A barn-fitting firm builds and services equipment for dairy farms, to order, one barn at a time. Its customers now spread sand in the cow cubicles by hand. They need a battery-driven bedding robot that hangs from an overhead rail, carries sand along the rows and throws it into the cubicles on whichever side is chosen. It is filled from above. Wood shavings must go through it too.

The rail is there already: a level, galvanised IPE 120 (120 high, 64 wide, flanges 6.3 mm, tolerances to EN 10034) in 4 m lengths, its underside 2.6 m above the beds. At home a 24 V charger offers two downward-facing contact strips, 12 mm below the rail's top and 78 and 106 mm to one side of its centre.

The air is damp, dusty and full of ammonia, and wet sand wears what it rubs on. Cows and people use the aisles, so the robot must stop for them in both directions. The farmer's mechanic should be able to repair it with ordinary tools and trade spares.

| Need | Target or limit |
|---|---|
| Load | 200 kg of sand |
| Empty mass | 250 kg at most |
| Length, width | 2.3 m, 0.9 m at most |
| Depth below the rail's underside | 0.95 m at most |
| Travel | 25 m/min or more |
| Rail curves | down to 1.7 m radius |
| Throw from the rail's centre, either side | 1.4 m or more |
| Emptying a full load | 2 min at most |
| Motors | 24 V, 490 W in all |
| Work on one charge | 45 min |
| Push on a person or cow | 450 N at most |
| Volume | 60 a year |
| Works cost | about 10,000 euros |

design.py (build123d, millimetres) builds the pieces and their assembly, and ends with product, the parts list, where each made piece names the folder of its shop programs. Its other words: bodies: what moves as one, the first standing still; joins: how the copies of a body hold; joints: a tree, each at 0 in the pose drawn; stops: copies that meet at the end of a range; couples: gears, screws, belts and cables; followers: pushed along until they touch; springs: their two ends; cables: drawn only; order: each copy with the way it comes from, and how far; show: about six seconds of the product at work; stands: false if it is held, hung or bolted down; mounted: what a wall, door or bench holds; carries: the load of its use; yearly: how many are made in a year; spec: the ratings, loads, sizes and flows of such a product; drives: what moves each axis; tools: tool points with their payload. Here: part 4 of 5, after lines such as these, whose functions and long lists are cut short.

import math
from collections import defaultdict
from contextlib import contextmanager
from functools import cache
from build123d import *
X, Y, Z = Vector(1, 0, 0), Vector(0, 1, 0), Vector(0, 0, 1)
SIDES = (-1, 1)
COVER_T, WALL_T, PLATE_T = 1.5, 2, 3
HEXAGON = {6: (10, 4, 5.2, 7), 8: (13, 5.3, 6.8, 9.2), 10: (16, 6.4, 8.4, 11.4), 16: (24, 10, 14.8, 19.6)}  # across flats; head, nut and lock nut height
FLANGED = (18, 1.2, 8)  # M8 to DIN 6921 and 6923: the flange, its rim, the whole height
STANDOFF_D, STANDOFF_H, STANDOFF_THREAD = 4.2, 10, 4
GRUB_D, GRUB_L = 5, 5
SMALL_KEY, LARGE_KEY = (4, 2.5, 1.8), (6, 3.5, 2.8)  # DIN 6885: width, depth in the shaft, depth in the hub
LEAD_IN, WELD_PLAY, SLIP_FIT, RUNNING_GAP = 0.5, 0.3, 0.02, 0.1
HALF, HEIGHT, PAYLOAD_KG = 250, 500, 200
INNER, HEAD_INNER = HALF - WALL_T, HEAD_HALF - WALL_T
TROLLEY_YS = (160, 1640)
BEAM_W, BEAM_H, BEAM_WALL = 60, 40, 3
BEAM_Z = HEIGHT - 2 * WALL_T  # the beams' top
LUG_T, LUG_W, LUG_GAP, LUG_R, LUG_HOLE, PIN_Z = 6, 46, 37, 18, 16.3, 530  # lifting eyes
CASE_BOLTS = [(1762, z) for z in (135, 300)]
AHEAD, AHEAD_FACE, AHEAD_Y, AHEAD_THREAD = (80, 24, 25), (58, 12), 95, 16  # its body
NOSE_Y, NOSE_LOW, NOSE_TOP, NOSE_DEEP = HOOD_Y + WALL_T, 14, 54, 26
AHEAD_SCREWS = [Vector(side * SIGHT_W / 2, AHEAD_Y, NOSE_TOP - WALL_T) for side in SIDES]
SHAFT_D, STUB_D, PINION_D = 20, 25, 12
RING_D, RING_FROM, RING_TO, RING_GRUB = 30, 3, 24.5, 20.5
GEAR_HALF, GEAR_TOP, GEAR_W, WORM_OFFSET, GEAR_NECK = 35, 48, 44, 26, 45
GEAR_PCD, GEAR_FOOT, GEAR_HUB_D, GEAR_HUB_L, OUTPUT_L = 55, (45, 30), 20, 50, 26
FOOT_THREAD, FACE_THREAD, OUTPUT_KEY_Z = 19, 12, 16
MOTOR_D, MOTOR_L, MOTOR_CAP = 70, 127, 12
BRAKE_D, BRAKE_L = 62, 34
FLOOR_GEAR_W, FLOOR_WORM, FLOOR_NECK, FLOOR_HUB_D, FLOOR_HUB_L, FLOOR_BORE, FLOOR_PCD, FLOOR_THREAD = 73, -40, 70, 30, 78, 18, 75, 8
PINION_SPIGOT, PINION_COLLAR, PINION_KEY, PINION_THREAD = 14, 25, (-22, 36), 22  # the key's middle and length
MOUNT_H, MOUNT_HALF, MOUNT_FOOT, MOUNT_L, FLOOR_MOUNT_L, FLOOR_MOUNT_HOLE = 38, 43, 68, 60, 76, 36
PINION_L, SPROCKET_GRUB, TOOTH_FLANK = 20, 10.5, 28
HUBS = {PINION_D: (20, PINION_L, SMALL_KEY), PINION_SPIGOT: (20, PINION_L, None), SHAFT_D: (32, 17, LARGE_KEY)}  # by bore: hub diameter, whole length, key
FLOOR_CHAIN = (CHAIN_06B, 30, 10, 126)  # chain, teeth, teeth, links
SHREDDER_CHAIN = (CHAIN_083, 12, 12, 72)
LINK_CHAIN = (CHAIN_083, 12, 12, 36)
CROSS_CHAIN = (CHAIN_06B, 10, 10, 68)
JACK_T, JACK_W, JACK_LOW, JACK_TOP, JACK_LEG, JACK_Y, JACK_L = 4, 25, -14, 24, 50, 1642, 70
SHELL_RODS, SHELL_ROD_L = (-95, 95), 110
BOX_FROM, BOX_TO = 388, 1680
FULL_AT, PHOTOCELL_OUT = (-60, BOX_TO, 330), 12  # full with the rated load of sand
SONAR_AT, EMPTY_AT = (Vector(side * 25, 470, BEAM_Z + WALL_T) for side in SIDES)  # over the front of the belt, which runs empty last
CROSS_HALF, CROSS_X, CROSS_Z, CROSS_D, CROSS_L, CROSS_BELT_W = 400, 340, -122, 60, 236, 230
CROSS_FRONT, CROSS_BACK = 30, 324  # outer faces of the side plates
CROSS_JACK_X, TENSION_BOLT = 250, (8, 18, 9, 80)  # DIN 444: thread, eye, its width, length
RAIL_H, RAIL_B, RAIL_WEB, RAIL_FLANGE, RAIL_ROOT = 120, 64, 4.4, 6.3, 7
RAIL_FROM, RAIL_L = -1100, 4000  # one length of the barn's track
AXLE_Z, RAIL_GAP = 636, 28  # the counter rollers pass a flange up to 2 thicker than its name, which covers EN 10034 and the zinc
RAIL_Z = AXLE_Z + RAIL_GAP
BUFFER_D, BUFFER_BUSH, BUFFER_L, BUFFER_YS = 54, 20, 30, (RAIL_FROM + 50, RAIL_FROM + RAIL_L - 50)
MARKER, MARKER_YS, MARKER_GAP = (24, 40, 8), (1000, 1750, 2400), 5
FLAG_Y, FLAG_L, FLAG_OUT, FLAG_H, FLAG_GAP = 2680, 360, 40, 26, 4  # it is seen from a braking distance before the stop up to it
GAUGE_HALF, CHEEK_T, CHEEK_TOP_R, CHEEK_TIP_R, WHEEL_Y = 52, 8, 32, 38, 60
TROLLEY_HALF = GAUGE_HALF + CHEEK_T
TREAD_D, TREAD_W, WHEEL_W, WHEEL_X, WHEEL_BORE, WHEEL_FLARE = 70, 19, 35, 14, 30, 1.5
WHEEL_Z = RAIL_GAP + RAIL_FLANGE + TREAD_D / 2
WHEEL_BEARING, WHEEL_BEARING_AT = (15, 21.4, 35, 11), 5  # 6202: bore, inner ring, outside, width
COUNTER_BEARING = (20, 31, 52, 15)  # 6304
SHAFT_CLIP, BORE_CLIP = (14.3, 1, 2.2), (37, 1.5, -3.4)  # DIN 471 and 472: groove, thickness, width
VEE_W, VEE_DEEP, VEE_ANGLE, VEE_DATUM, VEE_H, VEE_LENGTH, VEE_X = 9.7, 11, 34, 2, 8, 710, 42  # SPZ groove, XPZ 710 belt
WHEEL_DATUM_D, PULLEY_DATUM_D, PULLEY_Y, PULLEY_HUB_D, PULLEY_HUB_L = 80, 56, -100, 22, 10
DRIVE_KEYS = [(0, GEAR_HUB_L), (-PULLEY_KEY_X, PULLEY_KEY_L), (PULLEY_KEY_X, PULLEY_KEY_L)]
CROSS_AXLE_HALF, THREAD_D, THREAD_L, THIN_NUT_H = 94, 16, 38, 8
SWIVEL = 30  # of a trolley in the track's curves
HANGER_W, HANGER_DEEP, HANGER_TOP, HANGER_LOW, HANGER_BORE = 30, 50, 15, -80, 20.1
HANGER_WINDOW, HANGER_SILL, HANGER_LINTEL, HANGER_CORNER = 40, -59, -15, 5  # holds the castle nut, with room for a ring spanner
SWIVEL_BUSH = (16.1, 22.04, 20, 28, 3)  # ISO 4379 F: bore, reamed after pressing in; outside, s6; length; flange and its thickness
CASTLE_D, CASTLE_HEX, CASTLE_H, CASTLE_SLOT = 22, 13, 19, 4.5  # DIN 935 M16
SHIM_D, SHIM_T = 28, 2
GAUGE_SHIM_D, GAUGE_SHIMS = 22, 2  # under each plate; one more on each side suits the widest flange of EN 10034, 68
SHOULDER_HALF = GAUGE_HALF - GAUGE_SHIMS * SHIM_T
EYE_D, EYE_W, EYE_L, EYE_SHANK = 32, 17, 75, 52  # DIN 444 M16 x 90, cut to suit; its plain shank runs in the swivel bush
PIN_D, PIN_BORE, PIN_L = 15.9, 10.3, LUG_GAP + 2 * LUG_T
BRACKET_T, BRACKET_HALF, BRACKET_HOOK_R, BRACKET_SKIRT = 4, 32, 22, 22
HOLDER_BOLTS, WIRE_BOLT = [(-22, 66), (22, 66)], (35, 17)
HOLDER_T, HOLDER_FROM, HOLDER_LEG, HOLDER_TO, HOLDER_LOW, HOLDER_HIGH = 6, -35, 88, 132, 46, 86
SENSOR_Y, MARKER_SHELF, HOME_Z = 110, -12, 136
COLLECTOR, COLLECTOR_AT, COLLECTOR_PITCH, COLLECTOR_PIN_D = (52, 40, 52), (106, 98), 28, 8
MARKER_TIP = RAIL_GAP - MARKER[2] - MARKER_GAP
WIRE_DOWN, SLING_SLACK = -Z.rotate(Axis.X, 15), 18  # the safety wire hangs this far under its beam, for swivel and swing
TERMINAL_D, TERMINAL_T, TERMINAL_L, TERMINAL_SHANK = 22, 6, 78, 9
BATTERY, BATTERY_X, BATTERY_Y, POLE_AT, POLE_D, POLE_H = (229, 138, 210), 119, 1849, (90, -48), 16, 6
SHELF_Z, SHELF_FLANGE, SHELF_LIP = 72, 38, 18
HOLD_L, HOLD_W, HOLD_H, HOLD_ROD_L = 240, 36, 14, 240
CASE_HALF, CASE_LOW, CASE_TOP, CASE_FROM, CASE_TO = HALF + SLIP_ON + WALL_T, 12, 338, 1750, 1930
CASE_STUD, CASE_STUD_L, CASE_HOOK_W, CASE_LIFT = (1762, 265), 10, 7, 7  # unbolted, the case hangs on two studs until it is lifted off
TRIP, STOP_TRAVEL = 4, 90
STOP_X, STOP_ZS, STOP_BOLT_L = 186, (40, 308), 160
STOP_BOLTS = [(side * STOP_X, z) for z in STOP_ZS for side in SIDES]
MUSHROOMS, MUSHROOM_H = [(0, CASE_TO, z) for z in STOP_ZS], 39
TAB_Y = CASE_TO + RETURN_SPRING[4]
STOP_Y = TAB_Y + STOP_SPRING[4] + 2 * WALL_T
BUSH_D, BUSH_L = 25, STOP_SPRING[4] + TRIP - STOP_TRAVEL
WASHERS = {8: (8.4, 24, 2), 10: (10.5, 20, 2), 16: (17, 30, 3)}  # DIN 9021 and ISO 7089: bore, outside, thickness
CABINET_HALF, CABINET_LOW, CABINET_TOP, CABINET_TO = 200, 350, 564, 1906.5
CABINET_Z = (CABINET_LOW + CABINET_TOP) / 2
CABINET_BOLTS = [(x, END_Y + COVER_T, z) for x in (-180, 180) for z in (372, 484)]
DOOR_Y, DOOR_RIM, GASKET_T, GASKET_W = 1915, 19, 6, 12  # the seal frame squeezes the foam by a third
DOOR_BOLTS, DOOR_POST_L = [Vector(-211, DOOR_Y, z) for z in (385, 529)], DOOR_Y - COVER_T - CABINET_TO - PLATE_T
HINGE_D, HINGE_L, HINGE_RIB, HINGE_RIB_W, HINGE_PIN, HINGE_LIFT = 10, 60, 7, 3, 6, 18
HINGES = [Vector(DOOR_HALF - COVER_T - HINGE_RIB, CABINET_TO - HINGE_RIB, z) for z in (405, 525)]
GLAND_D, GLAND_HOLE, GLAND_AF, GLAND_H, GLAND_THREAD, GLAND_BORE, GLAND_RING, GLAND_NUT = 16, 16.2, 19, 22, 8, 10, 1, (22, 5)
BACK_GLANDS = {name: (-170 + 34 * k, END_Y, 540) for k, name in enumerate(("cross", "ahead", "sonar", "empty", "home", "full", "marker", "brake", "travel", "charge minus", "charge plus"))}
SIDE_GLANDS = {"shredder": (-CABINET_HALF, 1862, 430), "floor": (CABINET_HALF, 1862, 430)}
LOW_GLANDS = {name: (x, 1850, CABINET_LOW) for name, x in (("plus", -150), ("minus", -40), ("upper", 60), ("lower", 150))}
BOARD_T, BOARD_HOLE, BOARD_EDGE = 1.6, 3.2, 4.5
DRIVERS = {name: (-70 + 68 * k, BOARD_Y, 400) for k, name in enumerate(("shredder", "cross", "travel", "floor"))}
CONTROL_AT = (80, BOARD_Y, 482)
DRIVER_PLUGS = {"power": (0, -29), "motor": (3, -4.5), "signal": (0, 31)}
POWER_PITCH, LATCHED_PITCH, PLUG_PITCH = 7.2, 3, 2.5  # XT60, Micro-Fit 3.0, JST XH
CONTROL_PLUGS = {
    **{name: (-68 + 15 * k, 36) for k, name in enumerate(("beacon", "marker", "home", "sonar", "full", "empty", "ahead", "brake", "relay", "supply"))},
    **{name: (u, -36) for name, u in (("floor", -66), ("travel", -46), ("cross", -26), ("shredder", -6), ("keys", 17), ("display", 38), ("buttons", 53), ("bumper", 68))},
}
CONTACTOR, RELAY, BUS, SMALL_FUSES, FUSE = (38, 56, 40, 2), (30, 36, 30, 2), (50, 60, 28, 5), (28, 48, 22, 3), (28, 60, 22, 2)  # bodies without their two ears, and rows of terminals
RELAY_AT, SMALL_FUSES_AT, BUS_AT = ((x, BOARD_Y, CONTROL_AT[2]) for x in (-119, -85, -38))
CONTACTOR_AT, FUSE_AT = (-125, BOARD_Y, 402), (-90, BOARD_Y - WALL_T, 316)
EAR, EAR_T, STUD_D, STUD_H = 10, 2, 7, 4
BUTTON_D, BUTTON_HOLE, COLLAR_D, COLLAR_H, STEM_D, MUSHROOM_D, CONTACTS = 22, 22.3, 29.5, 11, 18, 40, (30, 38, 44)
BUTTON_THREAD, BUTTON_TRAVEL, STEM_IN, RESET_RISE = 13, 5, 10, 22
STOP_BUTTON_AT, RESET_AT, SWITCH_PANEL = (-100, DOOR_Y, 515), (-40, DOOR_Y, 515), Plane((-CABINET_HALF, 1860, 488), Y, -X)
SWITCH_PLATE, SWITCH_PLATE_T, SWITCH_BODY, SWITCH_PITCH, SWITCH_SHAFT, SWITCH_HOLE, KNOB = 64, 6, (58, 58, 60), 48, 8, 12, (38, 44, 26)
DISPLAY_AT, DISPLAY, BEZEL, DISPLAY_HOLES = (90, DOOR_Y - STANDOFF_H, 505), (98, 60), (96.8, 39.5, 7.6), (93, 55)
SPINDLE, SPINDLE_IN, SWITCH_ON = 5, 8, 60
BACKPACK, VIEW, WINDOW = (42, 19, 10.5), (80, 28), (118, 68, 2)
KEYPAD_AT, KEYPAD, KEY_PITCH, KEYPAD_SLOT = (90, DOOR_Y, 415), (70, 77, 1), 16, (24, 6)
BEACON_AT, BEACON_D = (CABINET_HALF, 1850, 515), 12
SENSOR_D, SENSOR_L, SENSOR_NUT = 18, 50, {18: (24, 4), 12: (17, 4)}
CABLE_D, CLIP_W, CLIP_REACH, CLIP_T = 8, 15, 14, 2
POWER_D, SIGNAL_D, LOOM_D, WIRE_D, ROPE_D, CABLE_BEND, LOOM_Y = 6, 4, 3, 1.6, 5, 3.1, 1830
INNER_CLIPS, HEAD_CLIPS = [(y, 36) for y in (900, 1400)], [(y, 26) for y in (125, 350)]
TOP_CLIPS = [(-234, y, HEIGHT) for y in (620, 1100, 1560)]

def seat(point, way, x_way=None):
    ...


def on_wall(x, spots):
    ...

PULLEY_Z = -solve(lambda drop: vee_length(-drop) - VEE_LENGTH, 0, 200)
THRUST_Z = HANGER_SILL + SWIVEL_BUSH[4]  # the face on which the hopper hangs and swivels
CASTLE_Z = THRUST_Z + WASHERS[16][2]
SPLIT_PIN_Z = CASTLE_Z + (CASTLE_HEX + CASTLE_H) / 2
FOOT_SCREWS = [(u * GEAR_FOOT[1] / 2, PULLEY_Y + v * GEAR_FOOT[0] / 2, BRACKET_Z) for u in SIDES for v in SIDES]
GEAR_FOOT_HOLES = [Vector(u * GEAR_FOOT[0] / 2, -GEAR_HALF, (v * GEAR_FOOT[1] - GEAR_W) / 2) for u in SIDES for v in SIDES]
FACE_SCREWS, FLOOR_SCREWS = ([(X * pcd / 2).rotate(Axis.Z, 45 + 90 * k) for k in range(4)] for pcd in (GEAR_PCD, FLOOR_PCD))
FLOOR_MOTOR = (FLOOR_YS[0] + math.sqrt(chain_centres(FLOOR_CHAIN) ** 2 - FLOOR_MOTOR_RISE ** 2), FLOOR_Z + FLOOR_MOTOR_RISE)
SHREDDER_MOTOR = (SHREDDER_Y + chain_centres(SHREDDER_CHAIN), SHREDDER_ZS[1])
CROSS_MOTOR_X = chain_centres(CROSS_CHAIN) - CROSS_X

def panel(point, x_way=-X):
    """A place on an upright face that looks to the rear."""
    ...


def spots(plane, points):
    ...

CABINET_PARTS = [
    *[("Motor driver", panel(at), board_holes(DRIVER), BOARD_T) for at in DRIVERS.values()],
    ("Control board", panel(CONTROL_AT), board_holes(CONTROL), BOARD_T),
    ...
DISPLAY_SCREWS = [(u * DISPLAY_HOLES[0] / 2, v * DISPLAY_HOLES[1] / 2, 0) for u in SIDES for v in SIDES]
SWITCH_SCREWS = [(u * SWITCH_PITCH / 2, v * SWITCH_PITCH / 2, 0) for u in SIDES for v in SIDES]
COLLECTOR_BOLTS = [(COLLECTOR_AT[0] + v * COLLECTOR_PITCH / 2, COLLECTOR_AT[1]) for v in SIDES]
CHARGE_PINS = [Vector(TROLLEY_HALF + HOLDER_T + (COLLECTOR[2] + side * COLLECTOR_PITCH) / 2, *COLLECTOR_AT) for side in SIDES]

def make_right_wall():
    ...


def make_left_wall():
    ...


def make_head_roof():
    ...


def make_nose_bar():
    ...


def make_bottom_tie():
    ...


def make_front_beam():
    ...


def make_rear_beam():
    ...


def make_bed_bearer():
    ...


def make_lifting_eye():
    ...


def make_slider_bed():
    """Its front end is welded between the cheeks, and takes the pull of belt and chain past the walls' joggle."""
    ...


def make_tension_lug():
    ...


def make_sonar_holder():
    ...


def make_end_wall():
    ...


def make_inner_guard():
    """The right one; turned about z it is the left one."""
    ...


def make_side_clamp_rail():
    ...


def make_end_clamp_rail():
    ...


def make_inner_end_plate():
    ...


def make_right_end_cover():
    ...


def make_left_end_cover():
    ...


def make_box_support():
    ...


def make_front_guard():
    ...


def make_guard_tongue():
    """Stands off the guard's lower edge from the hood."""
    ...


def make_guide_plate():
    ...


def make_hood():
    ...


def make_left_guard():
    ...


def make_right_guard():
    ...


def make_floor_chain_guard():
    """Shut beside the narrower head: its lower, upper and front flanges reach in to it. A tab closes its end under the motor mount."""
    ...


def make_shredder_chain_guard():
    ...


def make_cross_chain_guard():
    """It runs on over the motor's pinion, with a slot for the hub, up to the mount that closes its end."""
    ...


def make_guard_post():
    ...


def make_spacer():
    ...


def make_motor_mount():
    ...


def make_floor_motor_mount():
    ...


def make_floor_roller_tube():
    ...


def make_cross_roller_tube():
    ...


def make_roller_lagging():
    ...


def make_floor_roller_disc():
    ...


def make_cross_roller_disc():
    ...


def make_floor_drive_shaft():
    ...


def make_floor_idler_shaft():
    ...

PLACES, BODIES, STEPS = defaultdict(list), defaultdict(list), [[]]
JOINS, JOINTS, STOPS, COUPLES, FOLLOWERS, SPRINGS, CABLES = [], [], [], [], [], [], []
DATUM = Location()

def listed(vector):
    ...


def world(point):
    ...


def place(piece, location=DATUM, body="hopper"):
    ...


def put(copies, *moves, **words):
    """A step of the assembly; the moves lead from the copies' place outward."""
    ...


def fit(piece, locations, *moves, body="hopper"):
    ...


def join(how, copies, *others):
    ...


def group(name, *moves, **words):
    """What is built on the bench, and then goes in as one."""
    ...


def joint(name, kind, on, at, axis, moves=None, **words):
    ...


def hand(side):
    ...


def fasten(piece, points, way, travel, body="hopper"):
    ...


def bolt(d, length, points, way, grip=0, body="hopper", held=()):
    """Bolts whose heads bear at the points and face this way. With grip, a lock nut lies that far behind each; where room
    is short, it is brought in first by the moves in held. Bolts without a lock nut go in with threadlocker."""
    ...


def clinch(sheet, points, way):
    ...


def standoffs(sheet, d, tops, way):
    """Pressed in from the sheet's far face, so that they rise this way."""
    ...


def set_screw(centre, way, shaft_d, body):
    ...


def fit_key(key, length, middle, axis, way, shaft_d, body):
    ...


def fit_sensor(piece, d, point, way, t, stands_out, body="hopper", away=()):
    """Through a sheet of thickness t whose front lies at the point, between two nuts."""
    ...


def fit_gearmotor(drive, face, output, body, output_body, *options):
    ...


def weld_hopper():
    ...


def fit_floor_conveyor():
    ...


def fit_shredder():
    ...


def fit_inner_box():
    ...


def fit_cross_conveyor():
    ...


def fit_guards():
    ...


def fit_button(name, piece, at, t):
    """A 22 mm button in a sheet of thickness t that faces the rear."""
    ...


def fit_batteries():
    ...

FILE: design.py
def fit_cabinet():
    with group("cabinet", Y * 160):
        box = fit("Cabinet", [DATUM])
        standoffs(box, 3, [p for _, plane, fixings, _ in CABINET_PARTS for p in spots(plane, fixings)], Y)
        with group("seal frame", Y * 30):
            frame = join("weld", fit("Seal frame", [seat((0, CABINET_TO, CABINET_Z), Y, X)]), *box)
            clinch(frame, [(p.X, CABINET_TO, p.Z) for p in DOOR_BOLTS], -Y)
            join("weld", fit("Hinge pin half", [seat(p, Z, Y) for p in HINGES], Y * -20), *frame)
        for points, way in ((BACK_GLANDS.values(), -Y), (LOW_GLANDS.values(), -Z), ([SIDE_GLANDS["shredder"]], -X), ([SIDE_GLANDS["floor"]], X)):
            fasten("Gland seal", points, way, 20)
            fasten("Cable gland", [Vector(p) + way * GLAND_RING for p in points], way, 20)
            fit("Gland nut", [seat(Vector(p) - way * COVER_T, -way) for p in points], way * -30, Y * 150 + Z * (20 * way.Y))
        for piece, plane, fixings, t in CABINET_PARTS:
            fit(piece, [plane.location], Y * 140)
            fasten("Pan screw M3x5", spots(plane.offset(t), fixings), Y, 140)
        fit_sensor("Call transmitter", BEACON_D, BEACON_AT, X, COVER_T, SENSOR_L / 2)
    bolt(6, 12, CABINET_BOLTS, Y)
    grip, behind = Z.rotate(Axis.X, SWITCH_ON), SWITCH_PANEL.origin + X * COVER_T
    put([place("Main switch body", seat(behind, X, Y)), place("Main switch spindle", seat(behind, X, grip), "main switch")], X * 30, Y * 100)
    put([place("Main switch plate", SWITCH_PANEL.location), place("Main switch knob", seat(SWITCH_PANEL.origin - X * SWITCH_PLATE_T, -X, grip), "main switch")], X * -30)
    fasten("Pan screw M4x16", spots(SWITCH_PANEL.offset(SWITCH_PLATE_T), SWITCH_SCREWS), -X, 40)
    joint("main switch", "hinge", "hopper", SWITCH_PANEL.origin, -X, range=[0, SWITCH_ON])
    with group("door", Z * (HINGE_LIFT + 1), Y * -9, X * 100, turn={"at": world(HINGES[0]), "axis": listed(-Z), "angle": 180}):
        door = fit("Cabinet door", [DATUM])
        join("weld", fit("Hinge socket half", [Pos(p) for p in HINGES], X * -20, Y * -30), *door)
        join("weld", fasten("Door post", [p - Y * COVER_T for p in DOOR_BOLTS], -Y, 30), *door)
        standoffs(door, 2.5, spots(panel(DISPLAY_AT), DISPLAY_SCREWS), -Y)
        join("glue", fit("Door gasket", [seat((0, DOOR_Y - COVER_T, CABINET_Z), -Y, X)], Y * -40), *door)
        join("glue", fit("Keypad", [panel(KEYPAD_AT).location], Y * 20), *door)
        join("glue", fit("Display window", [panel(DISPLAY_AT).offset(STANDOFF_H).location], Y * 20), *door)
        fit("Display", [panel(DISPLAY_AT).location], Y * -40)
        fasten("Pan screw M2.5x6", spots(panel(DISPLAY_AT).offset(-BOARD_T), DISPLAY_SCREWS), -Y, 30)
        fit_button("emergency stop", "Emergency stop", STOP_BUTTON_AT, COVER_T)
        fit_button("reset", "Reset button", RESET_AT, COVER_T)
    bolt(6, 16, DOOR_BOLTS, Y)

def fit_battery_case():
    """The return springs hold the stop plate out against its washers. A push anywhere carries a trip bar in against its
    button; once the bar has landed, the bolts run on through it against the long springs."""
    plate, inside, rows = STOP_Y - WALL_T, CASE_TO - WALL_T, ("lower", "upper")
    trips = [f"{row} trip bar" for row in rows]

    def at(y):
        return [(x, y, z) for x, z in STOP_BOLTS]

    def springs(piece, body, on_body, on_bar):
        copies = fasten(piece, at(max(on_body, on_bar)), -Y, STOP_BOLT_L)
        SPRINGS.extend({"copy": copy, "from": [body, world(p)], "to": [trips[k // 2], world(q)]} for k, (copy, p, q) in enumerate(zip(copies, at(on_body), at(on_bar))))

    with group("battery case", Z * CASE_LIFT, Y * 220):
        case, = fit("Battery case", [DATUM])
        heads = [fit_button(f"{row} bumper switch", "Bumper switch", point, WALL_T) for row, point in zip(rows, MUSHROOMS)]
        with group("stop plate", Y * 110):
            fit("Stop plate", [DATUM], body="stop plate")
            bolt(8, STOP_BOLT_L, at(STOP_Y), Y, body="stop plate")
            bushes = fasten("Stop bush", at(plate), -Y, STOP_BOLT_L, "stop plate")
            fasten("Stop tube", at(plate - BUSH_L), -Y, STOP_BOLT_L, "stop plate")
            springs("Stop spring", "stop plate", plate, TAB_Y + WALL_T)
            bars = [fit("Trip bar", [Pos(*point)], Y * -70, body=trip)[0] for trip, point in zip(trips, MUSHROOMS)]
            sleeves = fit("Stop sleeve", [seat(p, Y) for p in at(inside)], Y * -50, body="stop plate")
            springs("Return spring", "hopper", CASE_TO, TAB_Y)
        washers = fasten("Washer M8", at(inside), -Y, 40, "stop plate")
        fasten("Lock nut M8", at(inside - WASHERS[8][2]), -Y, 40, "stop plate")
    for side in SIDES:
        bolt(6, 12, on_wall(side * CASE_HALF, CASE_BOLTS), X * side)
    joint("stop plate", "slide", "hopper", at(CASE_TO)[0], -Y, range=[0, STOP_TRAVEL])  # pushed at an edge it tilts as well
    STOPS.extend({"joint": "stop plate", "at": end, "between": pair} for end, pair in ((0, [washers[0], case]), (STOP_TRAVEL, [bars[0], case])))
    for row, trip, bar, head, cone, bush, point in zip(rows, trips, bars, heads, sleeves[::2], bushes[::2], at(TAB_Y)[::2]):
        joint(trip, "slide", "stop plate", point, Y, range=[0, STOP_TRAVEL - TRIP])
        STOPS.extend({"joint": trip, "at": end, "between": [bar, other]} for end, other in ((0, cone), (STOP_TRAVEL - TRIP, bush)))
        FOLLOWERS.extend([{"joint": trip, "between": [bar, case], "toward": -1}, {"joint": f"{row} bumper switch", "between": [head, bar], "toward": -1}])


def fit_trolley_side(origin, side, body):
    """A plate with two wheels; gives each wheel's joint and copy."""
    out, wheels = X * side, []
    with group(f"{body} {hand(side).lower()} side", out * 100):
        plate = fit("Trolley plate", [seat(origin + X * min(side * GAUGE_HALF, side * TROLLEY_HALF), X, Y)], body=body)
        bolt(10, 30, [origin + (side * GAUGE_HALF, *WIRE_BOLT)], -out, body=body)
        for v in SIDES:
            centre, name = origin + (side * WHEEL_X, v * WHEEL_Y, WHEEL_Z), f"wheel {len(PLACES['Wheel']) + 1}"
            hub, bearing = seat(centre, out, -Z), seat(centre + out * WHEEL_BEARING_AT, out)
            stub = join("weld", fit("Stub axle", [hub], out * -20, body=body), *plate)
            with group(name, out * -50):
                wheel = fit("Wheel", [hub], body=name)
                inner, outer = put([place("Wheel bearing inner ring", bearing, body), place("Wheel bearing outer ring", bearing, name)], out * -25)
                fit("Bore circlip", [bearing * Pos(0, 0, -BORE_CLIP[1])], out * -15, body=name)
            fit("Shaft circlip", [bearing * Pos(0, 0, -SHAFT_CLIP[1])], out * -15, body=body)
            join("press", [outer], *wheel)
            joint(name, "hinge", body, centre + out * (WHEEL_BEARING_AT + WHEEL_BEARING[3] / 2), X)
            wheels.append((name, *wheel))
    return wheels


def fit_travel_drive(origin, wheels, body):
    centre = origin + (0, PULLEY_Y, PULLEY_Z)
    with group("travel drive", Z * 30, Y * -200):
        fit_gearmotor("Travel", seat(centre + X * (GEAR_W / 2), X, Y), seat(centre, X, -Y), body, "drive shaft", "brake")
        with group("drive shaft", X * 100):
            fit("Drive shaft", [seat(centre, X, -Y)], body="drive shaft")
            for x, length in DRIVE_KEYS:
                fit_key(SMALL_KEY, length, centre + X * x, X, -Y, PINION_D, "drive shaft")
        for side in SIDES:
            fit("Pulley", [seat(centre + X * (side * GEAR_HUB_L / 2), X * side, -Y)], X * (side * 40), body="drive shaft")
            set_screw(centre + X * (side * (GEAR_HUB_L + PULLEY_HUB_L) / 2), Y, PINION_D - SLIP_FIT, "drive shaft")
        fit("Motor bracket", [Pos(origin)], Z * -160, body=body)
        fasten("Cap screw M5x20", [origin + p for p in FOOT_SCREWS], -Z, 30, body)
    joint("drive shaft", "hinge", body, centre, X)
    # The endless belts are hung over the cross axle before the plates go on, and only laid in their grooves here
    belts = put([place("V-belt", seat(origin + X * (side * VEE_X), X, Y), body) for side in SIDES], in_place="wound")
    (first, first_copy), *others = wheels
    COUPLES.append({"follows": "drive shaft", "drive": first, "between": ["Pulley-1", first_copy], "belt": belts[0]})
    for k, (name, copy) in enumerate(others, 1):
        COUPLES.append({"follows": name, "drive": "drive shaft", "between": [copy, f"Pulley-{k // 2 + 1}"], "belt": belts[k // 2]})


def fit_rail_sensors(origin, body):
    face = TROLLEY_HALF + HOLDER_T
    with group("marker holder", X * 130):
        fit("Marker holder", [Pos(origin)], body=body)
        fit_sensor("Inductive sensor", SENSOR_D, origin + (0, SENSOR_Y, MARKER_SHELF + HOLDER_T), Z, HOLDER_T, MARKER_TIP - MARKER_SHELF - HOLDER_T, body)
        pins = [Pos(origin + pin + Z * (COLLECTOR[1] / 2)) for pin in CHARGE_PINS]
        put([place("Charge contact", seat(origin + (face, *COLLECTOR_AT), X, Y), body)] + [place("Charge pin", pin, body) for pin in pins], X * 30)
        bolt(6, 60, [origin + p for p in on_wall(face + COLLECTOR[2], COLLECTOR_BOLTS)], X, body=body)
    with group("home holder", X * -60):
        fit("Home holder", [Pos(origin)], body=body)
        fit_sensor("Inductive sensor", SENSOR_D, origin + (-TROLLEY_HALF, SENSOR_Y, HOME_Z), X, HOLDER_T, TROLLEY_HALF - FLAG_OUT - FLAG_GAP, body)
    for side in SIDES:
        bolt(6, 12, [origin + p for p in on_wall(side * face, HOLDER_BOLTS)], X * side, body=body)


def fit_hanger(origin, body):
    """The eyebolt's plain shank turns in the greased bush, and the hopper hangs by the washer on the bush's flange.
    The castle nut goes on with threadlocker and is pinned, so that it turns as one with the eyebolt."""
    with group(f"{body} hanger", X * 120):
        hanger = fit("Hanger", [Pos(origin)], body=body)
        join("press", fit("Swivel bush", [Pos(origin + Z * HANGER_SILL)], Z * SWIVEL_BUSH[2], X * 40, body=body), *hanger)
        fit("Washer M16", [Pos(origin + Z * THRUST_Z)], X * 40)
        fit("Castle nut M16", [Pos(origin + Z * CASTLE_Z)], X * 40)
        fit("Eyebolt", [Pos(0, origin.Y, PIN_Z)], Z * -60)
        fit("Split pin", [Pos(origin + Z * SPLIT_PIN_Z)], X * -40)  # it goes in straight, and then its legs are bent apart


def fit_trolley(y, body, driven):
    origin, wheels = Vector(0, y, AXLE_Z), []
    with group(body, Y * (RAIL_FROM - y - 200)):
        fit("Cross axle", [seat(origin, X)], body=body)
        fit_hanger(origin, body)
        for side in SIDES:
            out, roller = X * side, f"counter roller {len(PLACES['Counter bearing outer ring']) + 1}"
            bearing = origin + out * (HANGER_W / 2 + SHIM_T)
            fasten("Shim", [bearing - out * SHIM_T], out, 90, body)
            put([place("Counter bearing inner ring", seat(bearing, out), body), place("Counter bearing outer ring", seat(bearing, out), roller)], out * 90)
            joint(roller, "hinge", body, bearing + out * (COUNTER_BEARING[3] / 2), X)
            fasten("Axle sleeve", [bearing + out * COUNTER_BEARING[3]], out, 70, body)
            for k in range(GAUGE_SHIMS):
                fasten("Gauge shim", [origin + out * (SHOULDER_HALF + k * SHIM_T)], out, 60, body)
            wheels += fit_trolley_side(origin, side, body)
        COUPLES.extend({"follows": name, "drive": "travel", "between": [copy, "Rail-1"], "friction": True} for name, copy in (wheels[:1] if driven else wheels))
        if driven:
            fit_travel_drive(origin, wheels, body)
        for side in SIDES:
            face = origin + X * (side * (TROLLEY_HALF + driven * BRACKET_T))
            fasten("Nut M16", [face], X * side, 40, body)
            fasten("Thin nut M16", [face + X * (side * HEXAGON[16][2])], X * side, 30, body)
        if driven:
            fit_rail_sensors(origin, body)
    return wheels


def fit_track():
    rail = fit("Rail", [Pos(0, 0, RAIL_Z)], body="rail")
    join("weld", fit("Marker", [Pos(0, y, RAIL_Z) for y in MARKER_YS], Z * -20, body="rail"), *rail)
    join("weld", fit("Home flag", [Pos(0, FLAG_Y, RAIL_Z + RAIL_H)], Z * 40, body="rail"), *rail)
    reach = WHEEL_Y + (TREAD_D + BUFFER_D) / 2
    ends = [stop - y - side * reach for side, stop, y in zip(SIDES, BUFFER_YS, TROLLEY_YS)]
    joint("travel", "slide", "rail", (0, TROLLEY_YS[1], AXLE_Z + WHEEL_Z), Y, "drive trolley", range=ends)
    joint("rear swivel", "hinge", "drive trolley", (0, TROLLEY_YS[1], AXLE_Z + HANGER_SILL), Z, "hopper", range=[-SWIVEL, SWIVEL])
    joint("front swivel", "hinge", "hopper", (0, TROLLEY_YS[0], AXLE_Z + HANGER_SILL), Z, "idle trolley", range=[-SWIVEL, SWIVEL], after={"rear swivel": SWIVEL})
    last_wheel = fit_trolley(TROLLEY_YS[1], "drive trolley", driven=True)[-1][1]
    first_wheel = fit_trolley(TROLLEY_YS[0], "idle trolley", driven=False)[-2][1]
    for side in SIDES:
        places = [(side * RAIL_WEB / 2, y, AXLE_Z + WHEEL_Z) for y in BUFFER_YS]
        bushes, stops = (fasten(piece, places, X * side, 40, "rail") for piece in ("Rail stop", "Rail buffer"))
        JOINS.extend([stop, bush, "glue"] for stop, bush in zip(stops, bushes))
    bolt(10, 80, [(RAIL_WEB / 2 + BUFFER_L, y, AXLE_Z + WHEEL_Z) for y in BUFFER_YS], X, RAIL_WEB + 2 * BUFFER_L, "rail")
    STOPS.extend({"joint": "travel", "at": end, "between": [wheel, stop]} for end, wheel, stop in zip(ends, (first_wheel, last_wheel), stops))


def hang_machine():
    with group("machine", Z * -150):
        weld_hopper()
        fit_floor_conveyor()
        fit_shredder()
        fit_inner_box()
        fit_cross_conveyor()
        fit_guards()
        fit_batteries()
        fit_cabinet()
        fit_battery_case()
    eyes = [Vector(0, y, PIN_Z) for y in TROLLEY_YS]
    fit("Eye ring", [seat(eye + X * (side * LUG_GAP / 2), X * -side) for eye in eyes for side in SIDES], Y * 50)
    fit("Eye pin", [seat(eye - X * (PIN_L / 2), X) for eye in eyes], X * 60)
    for side in SIDES:
        fasten("Washer M10", [eye + X * (side * PIN_L / 2) for eye in eyes], X * side, 20)
    bolt(10, 70, [eye + X * (PIN_L / 2 + WASHERS[10][2]) for eye in eyes], X, PIN_L + 2 * WASHERS[10][2])
    for y, body in zip(TROLLEY_YS, ("idle trolley", "drive trolley")):
        for side in SIDES:
            anchor = Vector(0, y, AXLE_Z) + (side * TROLLEY_HALF, *WIRE_BOLT)
            fit("Wire terminal", [seat(anchor, X * side, WIRE_DOWN)], X * (side * 40), body=body)
            fasten("Lock nut M10", [anchor + X * (side * TERMINAL_T)], X * side, 30, body)


fit_track()
hang_machine()


# ---------------------------------------------------------------- cables

def cable(d, *corners, start="hopper", end="hopper", finish="black rubber"):
    """A cable laid through these corners, each rounded off; its ends are fast to the bodies named."""
    corners = [Vector(p) for p in corners]
    ways = [(b - a).normalized() for a, b in zip(corners, corners[1:])]
    through = [[start, world(corners[0]), listed(ways[0])]]
    for corner, before, after in zip(corners[1:], ways, ways[1:]):
        cut = CABLE_BEND * d * math.tan(math.radians(before.get_angle(after)) / 2)
        through += [["hopper", world(corner + way * (side * cut)), listed(way)] for side, way in zip(SIDES, (before, after))]
    CABLES.append({"d": d, "finish": finish, "through": [*through, [end, world(corners[-1]), listed(ways[-1])]]})


def level(point, y):
    return Vector(Vector(point).X, y, Vector(point).Z)


def jumper(d, start, end, y, **words):
    """From one terminal to another, across the cabinet at this depth."""
    cable(d, start, level(start, y), level(end, y), end, **words)


def door_lead(d, start, end, z):
    """With a loop at this height beside the hinges, so that the door swings right open."""
    cable(d, start, level(start, 1835), (185, 1835, z), (185, 1865, z), Vector(end) - Y * 16, end)


def stud(at, size, u, v, x_way=-X):
    return panel(at, x_way).from_local_coords((u * size[0] / 4, v * size[1] / size[3] / 2, size[2] + STUD_H))


def plug(board, name, pin=0):
    """The middle of a plug, or a place so many pitches from it."""
    at, plugs = (CONTROL_AT, CONTROL_PLUGS) if board == "control" else (DRIVERS[board], DRIVER_PLUGS)
    pitch = {"power": POWER_PITCH, "bumper": LATCHED_PITCH, "relay": LATCHED_PITCH}.get(name, PLUG_PITCH)
    return panel(at).from_local_coords((plugs[name][0] + pin * pitch, plugs[name][1], BOARD_T))


def contact(at, t, side):
    return Vector(at) + (side * CONTACTS[1] / 4, -t - CONTACTS[2], 0)


def leaving(start, gland, y=LOOM_Y):
    return start, level(start, y), level(BACK_GLANDS[gland], y)


def wire_supply():
    poles = [Vector(side * BATTERY_X + u * POLE_AT[0], BATTERY_Y + POLE_AT[1], SHELF_Z + BATTERY[2] + POLE_H) for side in SIDES for u in SIDES]
    plus, minus = Vector(LOW_GLANDS["plus"]), Vector(LOW_GLANDS["minus"])
    (switch_in, switch_out), (charge_out, charge_in) = ([Vector(x, y, SWITCH_PANEL.origin.Z + side * SWITCH_BODY[1] / 2) for side in SIDES] for x, y in ((plus.X, plus.Y), (-180, 1880)))
    fuse_in, fuse_out, bus_minus = stud(FUSE_AT, FUSE, -1, -1, Z), stud(FUSE_AT, FUSE, -1, 1, Z), stud(BUS_AT, BUS, -1, 4)
    switched, docked, red = stud(CONTACTOR_AT, CONTACTOR, 1, 1), stud(RELAY_AT, RELAY, 1, -1), {"finish": "red rubber"}
    charge_fuse, control_fuse, dock_fuse = ([stud(SMALL_FUSES_AT, SMALL_FUSES, u, row) for u in (1, -1)] for row in (2, 0, -2))
    cable(POWER_D, poles[1], poles[1] + Z * 25, poles[2] + Z * 25, poles[2])
    cable(POWER_D, poles[0], poles[0] + Z * 24, poles[0] + (45, 0, 24), (-140, 1836, fuse_in.Z), level(fuse_in, 1836), fuse_in, **red)
    cable(POWER_D, fuse_out, level(fuse_out, plus.Y), plus - Z * 46, switch_in, **red)
    cable(POWER_D, switch_out, switch_out + Z * 25, switch_out + (45, 5, 25), level(switched, 1857), switched, **red)
    jumper(POWER_D, stud(CONTACTOR_AT, CONTACTOR, -1, 1), stud(BUS_AT, BUS, 1, 4), 1857, **red)
    cable(POWER_D, poles[3], poles[3] + Z * 24, poles[3] + (-80, 0, 24), (20, 1825, 304), minus - Z * 46, minus + Z * 30, level(bus_minus, minus.Y), bus_minus)
    for k, name in enumerate(DRIVERS):
        jumper(SIGNAL_D, stud(BUS_AT, BUS, 1, 2 - 2 * k), plug(name, "power", -0.5), 1852 + 10 * k, **red)
        jumper(SIGNAL_D, stud(BUS_AT, BUS, -1, 2 - 2 * k), plug(name, "power", 0.5), 1857 + 10 * k)
    for fuse, y in ((charge_fuse, 1852), (control_fuse, 1847)):
        jumper(SIGNAL_D, switched, fuse[0], y, **red)
    jumper(SIGNAL_D, charge_fuse[1], stud(RELAY_AT, RELAY, 1, 1), 1840, **red)
    jumper(SIGNAL_D, docked, dock_fuse[0], 1840, **red)
    for pin, start, words in ((-1, control_fuse[1], red), (0, bus_minus, {}), (1, dock_fuse[1], red)):
        jumper(WIRE_D, start, plug("control", "supply", pin), 1832 + 2 * pin, **words)
    inside = leaving(bus_minus, "charge minus", 1860), (charge_in, (charge_in.X, charge_in.Y, BACK_GLANDS["charge plus"][2]), level(BACK_GLANDS["charge plus"], charge_in.Y))
    for at, gland, start, words in zip(CHARGE_PINS, ("charge minus", "charge plus"), inside, ({}, red)):
        pin, out = at + (0, TROLLEY_YS[1], AXLE_Z - COLLECTOR[1] / 2), level(BACK_GLANDS[gland], 1700)
        cable(POWER_D, *start, out, out + (20, 0, 100), pin - Z * 55, pin, end="drive trolley", **words)
    cable(POWER_D, charge_out, charge_out - Z * 25, (docked.X, charge_out.Y, charge_out.Z - 25), level(docked, charge_out.Y), docked, **red)


def wire_motors():
    rear = Vector(0, TROLLEY_YS[1], AXLE_Z)
    wall, axis_x, tail = HALF + CLIP_T + CABLE_D / 2, HALF + MOUNT_H + GEAR_W / 2, GEAR_NECK + MOTOR_L + MOTOR_CAP
    shredder = Vector(-axis_x, SHREDDER_MOTOR[0] + tail, SHREDDER_MOTOR[1] - WORM_OFFSET)
    floor = Vector(HALF + MOUNT_H + FLOOR_GEAR_W / 2, FLOOR_MOTOR[0] - FLOOR_WORM + MOTOR_D / 2, FLOOR_MOTOR[1] + FLOOR_NECK + MOTOR_L + MOTOR_CAP / 2 - 1)
    cross = Vector(CROSS_MOTOR_X + GEAR_NECK + 20, CROSS_BACK + MOUNT_H + (GEAR_W + MOTOR_D) / 2, CROSS_Z - WORM_OFFSET)
    travel, brake = (rear + (x, PULLEY_Y - tail + y, PULLEY_Z + WORM_OFFSET) for x, y in ((MOTOR_D / 2, MOTOR_CAP / 2 + 1), (0, -BRAKE_L)))
    for side, name, approach in ((-1, "shredder", (shredder + Y * 70, shredder)), (1, "floor", (floor + Y * 70, floor))):
        _, y, z = SIDE_GLANDS[name]
        start = plug(name, "motor")
        cable(CABLE_D, start, level(start, 1855), (start.X + side * 35, y, z), (side * wall, y, z), (side * wall, 1080, z), *approach)
    low, inside = INNER_CLIPS[0][1] - CLIP_REACH, CLIP_T + CABLE_D / 2 - INNER
    underside = [(-212, 1756, 300), (-212, 1756, low), (-212, 1600, low), (inside, 1500, low), (inside, 1380, low), (-212, 1150, low), (inside, 920, low), (inside, 880, low), (-210, 780, low), (-210, 560, low)]
    start, gland = plug("cross", "motor"), level(BACK_GLANDS["cross"], 1822)
    cable(CABLE_D, start, level(start, 1842), gland + (100, 20, 0), gland, level(gland, 1725), *underside, (-207, 480, -70), (-150, 450, -190), (-90, 450, -125), cross + Y * 50, cross)
    cable(CABLE_D, *leaving(plug("travel", "motor"), "travel", 1855), level(BACK_GLANDS["travel"], 1730), (140, 1660, 540), (170, 1300, 560), travel + (55, -60, 0), travel + X * 55, travel, end="drive trolley")
    cable(SIGNAL_D, *leaving(plug("control", "brake"), "brake"), level(BACK_GLANDS["brake"], 1735), (132, 1660, 540), (164, 1270, 560), level(brake, 1270), brake, end="drive trolley")
    # The obstacle sensor's lead is tied along the cross motor's cable, and runs on round the bearing doubler
    beside, cheek, z = CABLE_D + LEAD_IN, CLIP_T + SIGNAL_D / 2 - HEAD_INNER, HEAD_CLIPS[0][1] - CLIP_REACH
    ahead = Vector(-AHEAD[0] / 2, AHEAD_Y, NOSE_TOP - WALL_T - AHEAD[2] / 2)
    cable(SIGNAL_D, *leaving(plug("control", "ahead"), "ahead", 1822), level(BACK_GLANDS["ahead"], 1738), *[Vector(p) + X * beside for p in underside],
          *[(cheek + PLATE_T * out, y, z) for y, out in ((400, 0), (342, 0), (328, 1), (145, 1), (131, 0), (AHEAD_Y, 0))], ahead - X * 60, ahead, finish="grey rubber")


def wire_controls():
    rear = Vector(0, TROLLEY_YS[1], AXLE_Z)
    marker = rear + (0, SENSOR_Y, MARKER_TIP - SENSOR_L)
    home = rear + (-FLAG_OUT - FLAG_GAP - SENSOR_L, SENSOR_Y, HOME_Z)
    beacon = Vector(BEACON_AT) - X * (SENSOR_L / 2)

    def sensor_lead(name, *corners, out=1738, **words):
        cable(SIGNAL_D, *leaving(plug("control", name), name), level(BACK_GLANDS[name], out), *corners, finish="grey rubber", **words)

    sensor_lead("marker", (40, 1738, 575), marker - Z * 27, marker, end="drive trolley")
    sensor_lead("home", (-135, 1738, 600), home - X * 40, home, end="drive trolley")
    sensor_lead("full", level(FULL_AT, 1742), level(FULL_AT, BOX_TO + SENSOR_L - PHOTOCELL_OUT))
    for side, name, at in zip(SIDES, ("sonar", "empty"), (SONAR_AT, EMPTY_AT)):  # side by side along the left wall's top flange
        clipped, top = Vector(TOP_CLIPS[0]) + (CLIP_REACH + side * SIGNAL_D / 2, 0, CLIP_T + CABLE_D / 2), at + Z * (SENSOR_L / 2)
        sensor_lead(name, level(clipped, 1660), level(clipped, 580), top + Z * 34, top, out=1708 - 4 * side)
    cable(LOOM_D, plug("control", "beacon"), (plug("control", "beacon").X, beacon.Y, beacon.Z), beacon)
    for k, name in enumerate(DRIVERS):
        jumper(LOOM_D, plug("control", name), plug(name, "signal"), 1828 - 4 * k)
    door_lead(LOOM_D, plug("control", "keys"), KEYPAD_AT, 455)
    door_lead(LOOM_D, plug("control", "display"), Vector(DISPLAY_AT) - Y * BACKPACK[2], 460)
    for side in SIDES:
        door_lead(WIRE_D, plug("control", "buttons", side / 2 - 1), contact(RESET_AT, COVER_T, side), 467 + 2 * side)
        door_lead(WIRE_D, plug("control", "buttons", side / 2 + 1), contact(STOP_BUTTON_AT, COVER_T, side), 475 + 2 * side)
        jumper(WIRE_D, plug("control", "relay", side / 2 - 1), stud(RELAY_AT, RELAY, -1, side), 1838 + 2 * side)
        jumper(WIRE_D, plug("control", "relay", side / 2 + 1), stud(CONTACTOR_AT, CONTACTOR, side, -1), 1848 + 2 * side)
    # Each bumper switch has a two-core lead, which keeps clear of the stop plate's bolts and is unplugged to take the case right away
    lower, upper = (contact(at, WALL_T, 0) for at in MUSHROOMS)
    for pin, name, corners in (
        (0.5, "upper", [(125, 1850, 304), (125, 1890, 304), (40, 1890, 304), (40, 1860, upper.Z), level(upper, 1860), upper]),
        (-0.5, "lower", [(150, 1793, 298), (245, 1793, 298), (245, 1793, lower.Z), level(lower, 1793), lower]),
    ):
        start, gland = plug("control", "bumper", pin), Vector(LOW_GLANDS[name])
        cable(SIGNAL_D, start, level(start, 1838), gland + Z * 50, gland - Z * 46, *corners)


def fit_safety_wires():
    """A sling from one trolley plate, under the lifting beam, to the other: it bypasses hanger, eyebolt and lifting eyes."""
    x, clear, low = TROLLEY_HALF + TERMINAL_SHANK / 2, BEAM_W / 2 + ROPE_D, BEAM_Z - BEAM_H - SLING_SLACK
    for y, body in zip(TROLLEY_YS, ("idle trolley", "drive trolley")):
        mouths = [Vector(side * x, y + WIRE_BOLT[0], AXLE_Z + WIRE_BOLT[1]) + WIRE_DOWN * TERMINAL_L for side in SIDES]
        left, right = ([p, p + WIRE_DOWN * 15, (p.X, y + side * clear, HEIGHT + 2 * ROPE_D), (p.X, y + side * clear, low)] for side, p in zip(SIDES, mouths))
        cable(ROPE_D, *left, *right[::-1], start=body, end=body, finish="stainless steel")


wire_supply()
wire_motors()
wire_controls()
fit_safety_wires()


# ---------------------------------------------------------------- parts list

STAINLESS, ZINC_STEEL = ("stainless steel 304", "stainless steel"), ("mild steel S235", "blackened steel")
MADE = {
    STAINLESS: [
        "Right wall", "Left wall", "Head roof", "Nose bar", "Bottom tie", "Front beam", "Rear beam", "Bed bearer", "Lifting eye", "Slider bed",
        "Tension lug", "Sonar holder", "End wall", "Inner guard", "Side clamp rail", "End clamp rail", "Inner end plate", "Right end cover",
        "Left end cover", "Box support", "Front guard", "Guard tongue", "Guide plate", "Hood", "Left guard", "Right guard", "Floor chain guard",
        "Shredder chain guard", "Cross chain guard", "Guard post", "Spacer", "Motor mount", "Floor motor mount", "Floor roller tube", "Cross roller tube",
        "Floor roller disc", "Cross roller disc", "Floor drive shaft", "Floor idler shaft", "Cross drive shaft",
        "Cross idler shaft", "Shredder drive journal", "Shredder journal", "Shredder tube", "Half shell", "Loose side piece", "Cross side plate",
        "Cross bed", "Edge clamp rail", "Right carrier", "Left carrier", "Cross motor mount", "Motor steady", "Eye pin", "Eye ring", "Drive shaft",
        "Marker holder", "Home holder", "Battery shelf", "Battery clamp", "Battery case", "Stop plate", "Stop sleeve", "Stop tube", "Cabinet",
        "Cabinet door", "Seal frame", "Bearing doubler", "Left guard post", "Right guard post", "Trip bar", "Stop bush", "Door post",
    ],
    ZINC_STEEL: ["Trolley plate", "Stub axle", "Hanger", "Axle sleeve", "Motor bracket", "Pulley"],
    ("stainless spring steel 301", "stainless steel"): ["Stop spring", "Return spring"],
    ("steel C45", "blackened steel"): ["Wheel", "Cross axle", "Pinion shaft"],
    ("mild steel S235", "zinc steel"): ["Rail stop"],
    ("mild steel S235", "grey paint"): ["Marker", "Home flag"],
    ("mild steel S235", "dark grey paint"): ["Front bar"],
    ("rubber NR", "black rubber"): ["Side seal", "End seal", "Edge strip", "Roller lagging", "Rail buffer"],
    ("acrylic", "clear"): ["Display window"],
    ("foam", "black foam"): ["Door gasket"],
    ("HDPE", "white plastic"): ["Belt guide"],
    ("FR4", "green"): ["Control board", "Motor driver"],
}
BOLTS = {6: (12, 16, 30, 35, 60, 100), 8: (20, 30, 50, JACK_L, STOP_BOLT_L), 10: (30, 70, 80)}
# Gearmotors: ratio, watts, N m rated and peak, rpm
GEARMOTORS = {"Travel": (15, 140, 5, 12, 200), "Floor": (80, 70, 18, 36, 19), "Shredder": (15, 140, 5, 12, 200), "Cross": (5, 140, 2, 5, 600)}
# Their tapped holes: where, which way, size, depth
ON_FOOT, ON_FACE, ON_FLOOR_FACE = (GEAR_FOOT_HOLES, Y, 5, FOOT_THREAD), (FACE_SCREWS, -Z, 5, FACE_THREAD), (FLOOR_SCREWS, -Z, 6, FLOOR_THREAD)


def thread(d, pitch, start, end, male=False):
    return {"male": male, "d": d, "pitch": pitch, "from": listed(start), "to": listed(end)}

def bought(name, material, finish, grams, *threads):
    return {"bought": name, "material": material, "finish": finish, "grams": grams, **({"threads": list(threads)} if threads else {})}


def grub_thread(bore, outside, z):
    return thread(GRUB_D, 0.8, (-outside / 2, 0, z), (-bore / 2, 0, z))


def gearmotor(drive, size, fixing, gearbox_grams, output_grams, brake=None):
    (ratio, watts, torque, _, rpm), (screws, way, d, depth) = GEARMOTORS[drive], fixing
    name = f"DC worm gear motor size {size}, 24 V {watts} W, {ratio}:1, {rpm} rpm, {torque} N m, IP65" + (f", with spring-applied brake {brake} N m" if brake else "")
    return {
        f"{drive} gearbox": bought(name, "aluminium A380", "grey paint", gearbox_grams, *[thread(d, {5: 0.8, 6: 1}[d], p, p + way * depth) for p in screws]),
        f"{drive} motor": bought(name, "steel", "black paint", 1650),
        f"{drive} motor cap": bought(name, "aluminium A380", "aluminium", 80),
        f"{drive} gear output": bought(name, "steel", "steel", output_grams),
        **({f"{drive} brake": bought(name, "steel", "black paint", 380)} if brake else {}),
    }


def sprocket(size, teeth, bore, grams):
    hub, _, key = HUBS[bore]
    return bought(f"sprocket {size}-1, {teeth} teeth, bore {bore}, keyway {key[0]}", "steel C45", "steel", grams, grub_thread(bore, hub, SPROCKET_GRUB))


def roller_chain(size, drive):
    return bought(f"roller chain {size}-1, loop of {drive[3]} links with connecting link", "steel", "blackened steel", round(0.42 * drive[0][0] * drive[3]))


def sensor(name, d, grams):
    return bought(name, "brass", "nickel", grams, thread(d, 1, (0, 0, 0), Z * -SENSOR_L, male=True))


def button(piece, name, colour):
    return {
        f"{piece} collar": bought(name, "PA6", "black plastic", 15, thread(BUTTON_D, 1.5, (0, 0, 0), Z * -BUTTON_THREAD, male=True)),
        f"{piece} head": bought(name, "PA6", f"{colour} plastic", 12),
    }


FLANGE_UNIT, COUNTER_UNIT = "oval flange bearing unit KFL004, stainless, bore 20, sealed", "deep groove ball bearing 6304-2RS, 20 x 52 x 15"
CHARGE_UNIT = "spring-pin charging contact, 2-pole, 24 V 20 A"
SWITCH_UNIT, SWITCH_FRONT = "rotary cam switch 63 A, 2 positions 0-1, 3-pole", "front plate 64 x 64 and knob of rotary cam switch, 2 positions 0-1, IP65"
GLAND_UNIT = "dome cable gland M16 x 1.5 with sealing ring and lock nut, polyamide, IP68"
A2 = {"finish": "stainless steel"}
BOUGHT = {
    "Rail": bought("I-beam IPE 120, 4 m, hot-dip galvanised", "mild steel S235", "zinc steel", 41600),
    **{f"Bolt M{d}x{length}": {"bought": f"ISO4017 M{d}x{length}", **A2} for d, lengths in BOLTS.items() for length in lengths},
    **{f"Lock nut M{d}": {"bought": f"ISO7040 M{d}", **A2} for d in BOLTS},
    "Nut M8": {"bought": "ISO4032 M8", **A2},
    "Nut M16": {"bought": "ISO4032 M16"},
    "Flange bolt M8x25": bought("hex flange bolt M8 x 25, A2, DIN 6921", "stainless steel 304", "stainless steel", 19, thread(8, 1.25, (0, 0, 0), Z * -25, male=True)),
    "Flange nut M8": bought("serrated flange nut M8, A2, DIN 6923", "stainless steel 304", "stainless steel", 8, thread(8, 1.25, (0, 0, 0), Z * FLANGED[2])),
    "Tension bolt": bought("eye bolt DIN 444 LB M8 x 80, A2", "stainless steel 304", "stainless steel", 36, thread(8, 1.25, Z * TENSION_BOLT[3], Z * TENSION_BOLT[1], male=True)),
    **{f"Cap screw {size}": {"bought": f"ISO4762 {size}", **A2} for size in ("M5x12", "M5x20", "M6x10")},
    **{f"Pan screw {size}": {"bought": f"ISO7045 {size}", **A2} for size in ("M2.5x6", "M3x5", "M4x16")},
    "Standoff M2.5": {"bought": f"STANDOFF M2.5x{STANDOFF_H}"},  # tapped through, and sealed by the display's window
    "Standoff M3": bought("self-clinching standoff M3 x 10, blind, hardened stainless", "stainless steel 420", "stainless steel", 1, thread(3, 0.5, Z * STANDOFF_H, Z * (STANDOFF_H - STANDOFF_THREAD))),
    "Case stud": {"bought": f"STUD M6x{CASE_STUD_L}", **A2},
    **{f"Key {w}x{length}": bought(f"parallel key DIN6885 A {w} x {w} x {length}, steel C45", "steel C45", "steel", round(w * w * length / 130)) for w, length in ((4, 16), (4, 50), (6, 18), (6, 36))},
    "Thin nut M16": {"bought": "ISO4035 M16"},
    "Set screw M5x5": {"bought": "ISO4026 M5x5", **A2},
    "Clinch nut M6": {"bought": "CLINCH M6", **A2},  # the hardened kind that stainless sheet needs
    "Shell rod": {"bought": f"ROD M8x{SHELL_ROD_L}", **A2},
    "Battery rod": {"bought": f"ROD M8x{HOLD_ROD_L}", **A2},
    "Washer M10": {"bought": "ISO7089 M10", **A2},
    "Washer M16": {"bought": "ISO7089 M16", **A2},
    "Washer M8": bought("plain washer DIN 9021 8.4 x 24 x 2, A2", "stainless steel 304", "stainless steel", 6),
    "Shim": bought("shim ring 20 x 28 x 2, steel, DIN 988", "steel", "steel", 5),
    "Gauge shim": bought("shim ring 16 x 22 x 2, steel, DIN 988", "steel", "steel", 3),
    "Shaft circlip": bought("shaft circlip DIN 471 15 x 1, groove 14.3 x 1.1", "spring steel", "blackened steel", 1) | {"flexible": True},
    "Bore circlip": bought("bore circlip DIN 472 35 x 1.5, groove 37 x 1.6", "spring steel", "blackened steel", 4) | {"flexible": True},
    "Eyebolt": bought("eye bolt DIN 444 B M16 x 90, 8.8, cut to 75, cross hole 4 to DIN 962 S", "steel", "zinc steel", 175, thread(THREAD_D, 2, Z * EYE_L, Z * EYE_SHANK, male=True)),
    "Swivel bush": bought("flanged plain bush ISO 4379 F 16 x 22 x 20, flange 28 x 3, solid bronze CuSn8", "phosphor bronze", "bronze", 37),
    "Castle nut M16": bought("castle nut DIN 935 M16, class 8", "steel", "zinc steel", 36, thread(THREAD_D, 2, (0, 0, 0), Z * CASTLE_H)),
    "Split pin": bought("opened split pin ISO1234 4 x 32, A2", "stainless steel 304", "stainless steel", 3) | {"set": True},
    "Wire terminal": bought("swaged eye terminal for 5 mm wire rope, hole 10.3", "stainless steel 316", "stainless steel", 42),
    "Wheel bearing inner ring": {"bought": "BEARING 6202"},
    "Wheel bearing outer ring": {"bought": "BEARING 6202"},
    "Counter bearing inner ring": bought(COUNTER_UNIT, "bearing steel 100Cr6", "steel", 45),
    "Counter bearing outer ring": bought(COUNTER_UNIT, "bearing steel 100Cr6", "steel", 100),
    "Flange bearing": bought(FLANGE_UNIT, "stainless steel 304", "stainless steel", 190),
    "Flange bearing ring": bought(FLANGE_UNIT, "stainless steel 420", "stainless steel", 60, grub_thread(SHAFT_D, RING_D, RING_GRUB)),
    **gearmotor("Travel", "026", ON_FOOT, 750, 75, brake=0.8),
    **gearmotor("Floor", "040", ON_FLOOR_FACE, 2000, 270),
    **gearmotor("Shredder", "026", ON_FACE, 750, 130),
    **gearmotor("Cross", "026", ON_FACE, 750, 130),
    "Floor pinion": bought(f"weld-on sprocket 06B-1, {FLOOR_CHAIN[2]} teeth, bore {PINION_SPIGOT}", "steel C45", "steel", 45),
    "Pinion 06B": sprocket("06B", CROSS_CHAIN[2], PINION_D, 50),
    "Floor sprocket": sprocket("06B", FLOOR_CHAIN[1], SHAFT_D, 280),
    "Shredder pinion": sprocket("083", SHREDDER_CHAIN[2], PINION_D, 80),
    "Shredder sprocket": sprocket("083", SHREDDER_CHAIN[1], SHAFT_D, 95),
    "Floor chain": roller_chain("06B", FLOOR_CHAIN),
    "Cross chain": roller_chain("06B", CROSS_CHAIN),
    "Shredder chain": roller_chain("083", SHREDDER_CHAIN),
    "Link chain": roller_chain("083", LINK_CHAIN),
    "Floor belt": bought("two-ply conveyor belt 380 x 3165, bare fabric underside for slider beds, 21 cleats, laced", "rubber", "#667560 rubber", 5200),
    "Cross belt": bought("two-ply conveyor belt 230 x 1543, bare fabric underside for slider beds, 11 cleats, endless", "rubber", "#6b7558 rubber", 1500),
    "V-belt": bought("V-belt XPZ 710", "rubber", "black rubber", 50) | {"flexible": True},
    "Battery": bought("gel battery 12 V 51 Ah", "PP", "grey plastic", 18000),
    "Battery pad": bought("self-adhesive foam tape 12 x 6, 100 long", "foam", "black foam", 1),
    "Fuse holder": bought("MIDI fuse holder with fuse 60 A 32 V", "PA6", "black plastic", 50),
    "Contactor": bought("DC contactor 24 V 80 A, coil 24 V 4 W", "PA6", "black plastic", 220),
    "Charge relay": bought("power relay 24 V 30 A, coil 24 V 1 W", "PA6", "black plastic", 40),
    "Distribution block": bought("blade fuse block with minus bar, 4 ways, 100 A, fuses 3 x 20 A and 10 A, 32 V", "PA6", "grey plastic", 110),
    "Small fuse block": bought("blade fuse block, 3 separate ways, fuses 25 A and 2 x 3 A, 32 V", "PA6", "black plastic", 45),
    **button("Emergency stop", "emergency stop button, 22 mm fixing, mushroom head 40, latching, IP66", "red"),
    **button("Bumper switch", "mushroom push button 22 mm, 40 mm head, spring return, 1 NC", "red"),
    **button("Reset button", "push button 22 mm, spring return, 1 NO", "blue"),
    **{piece: bought(f"contact block {kind} with M22 fixing ring, 24 V 6 A", "PA6", "grey plastic", 25, thread(BUTTON_D, 1.5, (0, 0, 0), Z * BUTTON_THREAD)) for piece, kind in (("Stop contact", "1 NC"), ("Start contact", "1 NO"))},
    "Main switch body": bought(SWITCH_UNIT, "PA6", "grey plastic", 170, *[thread(4, 0.7, p, Vector(p) + Z * FACE_THREAD) for p in SWITCH_SCREWS]),
    "Main switch spindle": bought(SWITCH_UNIT, "steel", "zinc steel", 6),
    "Main switch plate": bought(SWITCH_FRONT, "PA6", "yellow plastic", 25),
    "Main switch knob": bought(SWITCH_FRONT, "PA6", "red plastic", 15),
    "Display": bought("LCD module with I2C backpack 2004, 20 x 4, 98 x 60, 5 V", "FR4", "dark green plastic", 75),
    "Keypad": bought("membrane keypad 4 x 4, self-adhesive, 70 x 77", "PET", "dark grey plastic", 8),
    "Inductive sensor": sensor("inductive sensor M18, 8 mm, PNP, 10-30 V", SENSOR_D, 60),
    "Photocell": sensor("photoelectric sensor M18 with background suppression, 50-400 mm, PNP, 10-30 V", SENSOR_D, 50),
    "Ultrasonic sensor": sensor("ultrasonic sensor M18, 50-400 mm, output 0-10 V, supply 15-30 V", SENSOR_D, 55),
    "Obstacle sensor": bought("wide-beam ultrasonic obstacle sensor, 110 degrees, 600 mm, 24 V, relay contact 2 A shut while clear, IP67", "PA6", "black plastic", 70, *[thread(4, 0.7, p, p - Z * AHEAD_THREAD) for p in AHEAD_SCREWS]),
    "Call transmitter": sensor("infrared transmitter M12, 10-30 V", BEACON_D, 25),
    **{f"Sensor nut M{d}": bought(f"sensor nut M{d} x 1", "brass", "nickel", d // 3, thread(d, 1, (0, 0, 0), Z * height)) for d, (_, height) in SENSOR_NUT.items()},
    "Charge contact": bought(CHARGE_UNIT, "PA6", "black plastic", 70),
    "Charge pin": bought(CHARGE_UNIT, "brass", "brass", 9),
    **{f"Hinge {half} half": bought(f"{half} half of weld-on bullet hinge 10 x 60, stainless", "stainless steel 304", "stainless steel", grams) for half, grams in (("pin", 24), ("socket", 15))},
    "Cable gland": bought(GLAND_UNIT, "PA6", "grey plastic", 6, thread(GLAND_D, 1.5, (0, 0, 0), Z * -GLAND_THREAD, male=True)),
    "Gland seal": bought(GLAND_UNIT, "rubber", "black rubber", 0.1),
    "Gland nut": bought(GLAND_UNIT, "PA6", "grey plastic", 2, thread(GLAND_D, 1.5, (0, 0, 0), Z * GLAND_NUT[1])),
    "Cable clip": bought("cable P-clip for 8 mm cable, M6 hole", "steel", "zinc steel", 8),
    "Lead clip": bought("cable P-clip for 4 mm cable, M6 hole", "steel", "zinc steel", 6),
}


def placed(name, piece):
    return [location * piece for location in PLACES[name]]


if __name__ == "__main__":
    assembly = Compound(children=[
        *placed("Right wall", make_right_wall()),  # Right wall
        *placed("Left wall", make_left_wall()),  # Left wall
        *placed("Head roof", make_head_roof()),  # Head roof
        *placed("Nose bar", make_nose_bar()),  # Nose bar
        *placed("Bottom tie", make_bottom_tie()),  # Bottom tie
        *placed("Front beam", make_front_beam()),  # Front beam
        *placed("Rear beam", make_rear_beam()),  # Rear beam
        *placed("Bed bearer", make_bed_bearer()),  # Bed bearer
        *placed("Lifting eye", make_lifting_eye()),  # Lifting eye
        *placed("Slider bed", make_slider_bed()),  # Slider bed
        *placed("Tension lug", make_tension_lug()),  # Tension lug
        *placed("Sonar holder", make_sonar_holder()),  # Sonar holder
        *placed("End wall", make_end_wall()),  # End wall
        *placed("Inner guard", make_inner_guard()),  # Inner guard
        *placed("Side clamp rail", make_side_clamp_rail()),  # Side clamp rail
        *placed("End clamp rail", make_end_clamp_rail()),  # End clamp rail
        *placed("Inner end plate", make_inner_end_plate()),  # Inner end plate
        *placed("Right end cover", make_right_end_cover()),  # Right end cover
        *placed("Left end cover", make_left_end_cover()),  # Left end cover
        *placed("Box support", make_box_support()),  # Box support
        *placed("Front guard", make_front_guard()),  # Front guard
        *placed("Guard tongue", make_guard_tongue()),  # Guard tongue
        *placed("Guide plate", make_guide_plate()),  # Guide plate
        *placed("Hood", make_hood()),  # Hood
        *placed("Left guard", make_left_guard()),  # Left guard
        *placed("Right guard", make_right_guard()),  # Right guard
        *placed("Floor chain guard", make_floor_chain_guard()),  # Floor chain guard
        *placed("Shredder chain guard", make_shredder_chain_guard()),  # Shredder chain guard
        *placed("Cross chain guard", make_cross_chain_guard()),  # Cross chain guard
        *placed("Guard post", make_guard_post()),  # Guard post
        *placed("Spacer", make_spacer()),  # Spacer
        *placed("Motor mount", make_motor_mount()),  # Motor mount
        *placed("Floor motor mount", make_floor_motor_mount()),  # Floor motor mount
        *placed("Floor roller tube", make_floor_roller_tube()),  # Floor roller tube
        *placed("Cross roller tube", make_cross_roller_tube()),  # Cross roller tube
        *placed("Floor roller disc", make_floor_roller_disc()),  # Floor roller disc
        *placed("Cross roller disc", make_cross_roller_disc()),  # Cross roller disc
        *placed("Roller lagging", make_roller_lagging()),  # Roller lagging
        *placed("Floor drive shaft", make_floor_drive_shaft()),  # Floor drive shaft
        *placed("Floor idler shaft", make_floor_idler_shaft()),  # Floor idler shaft
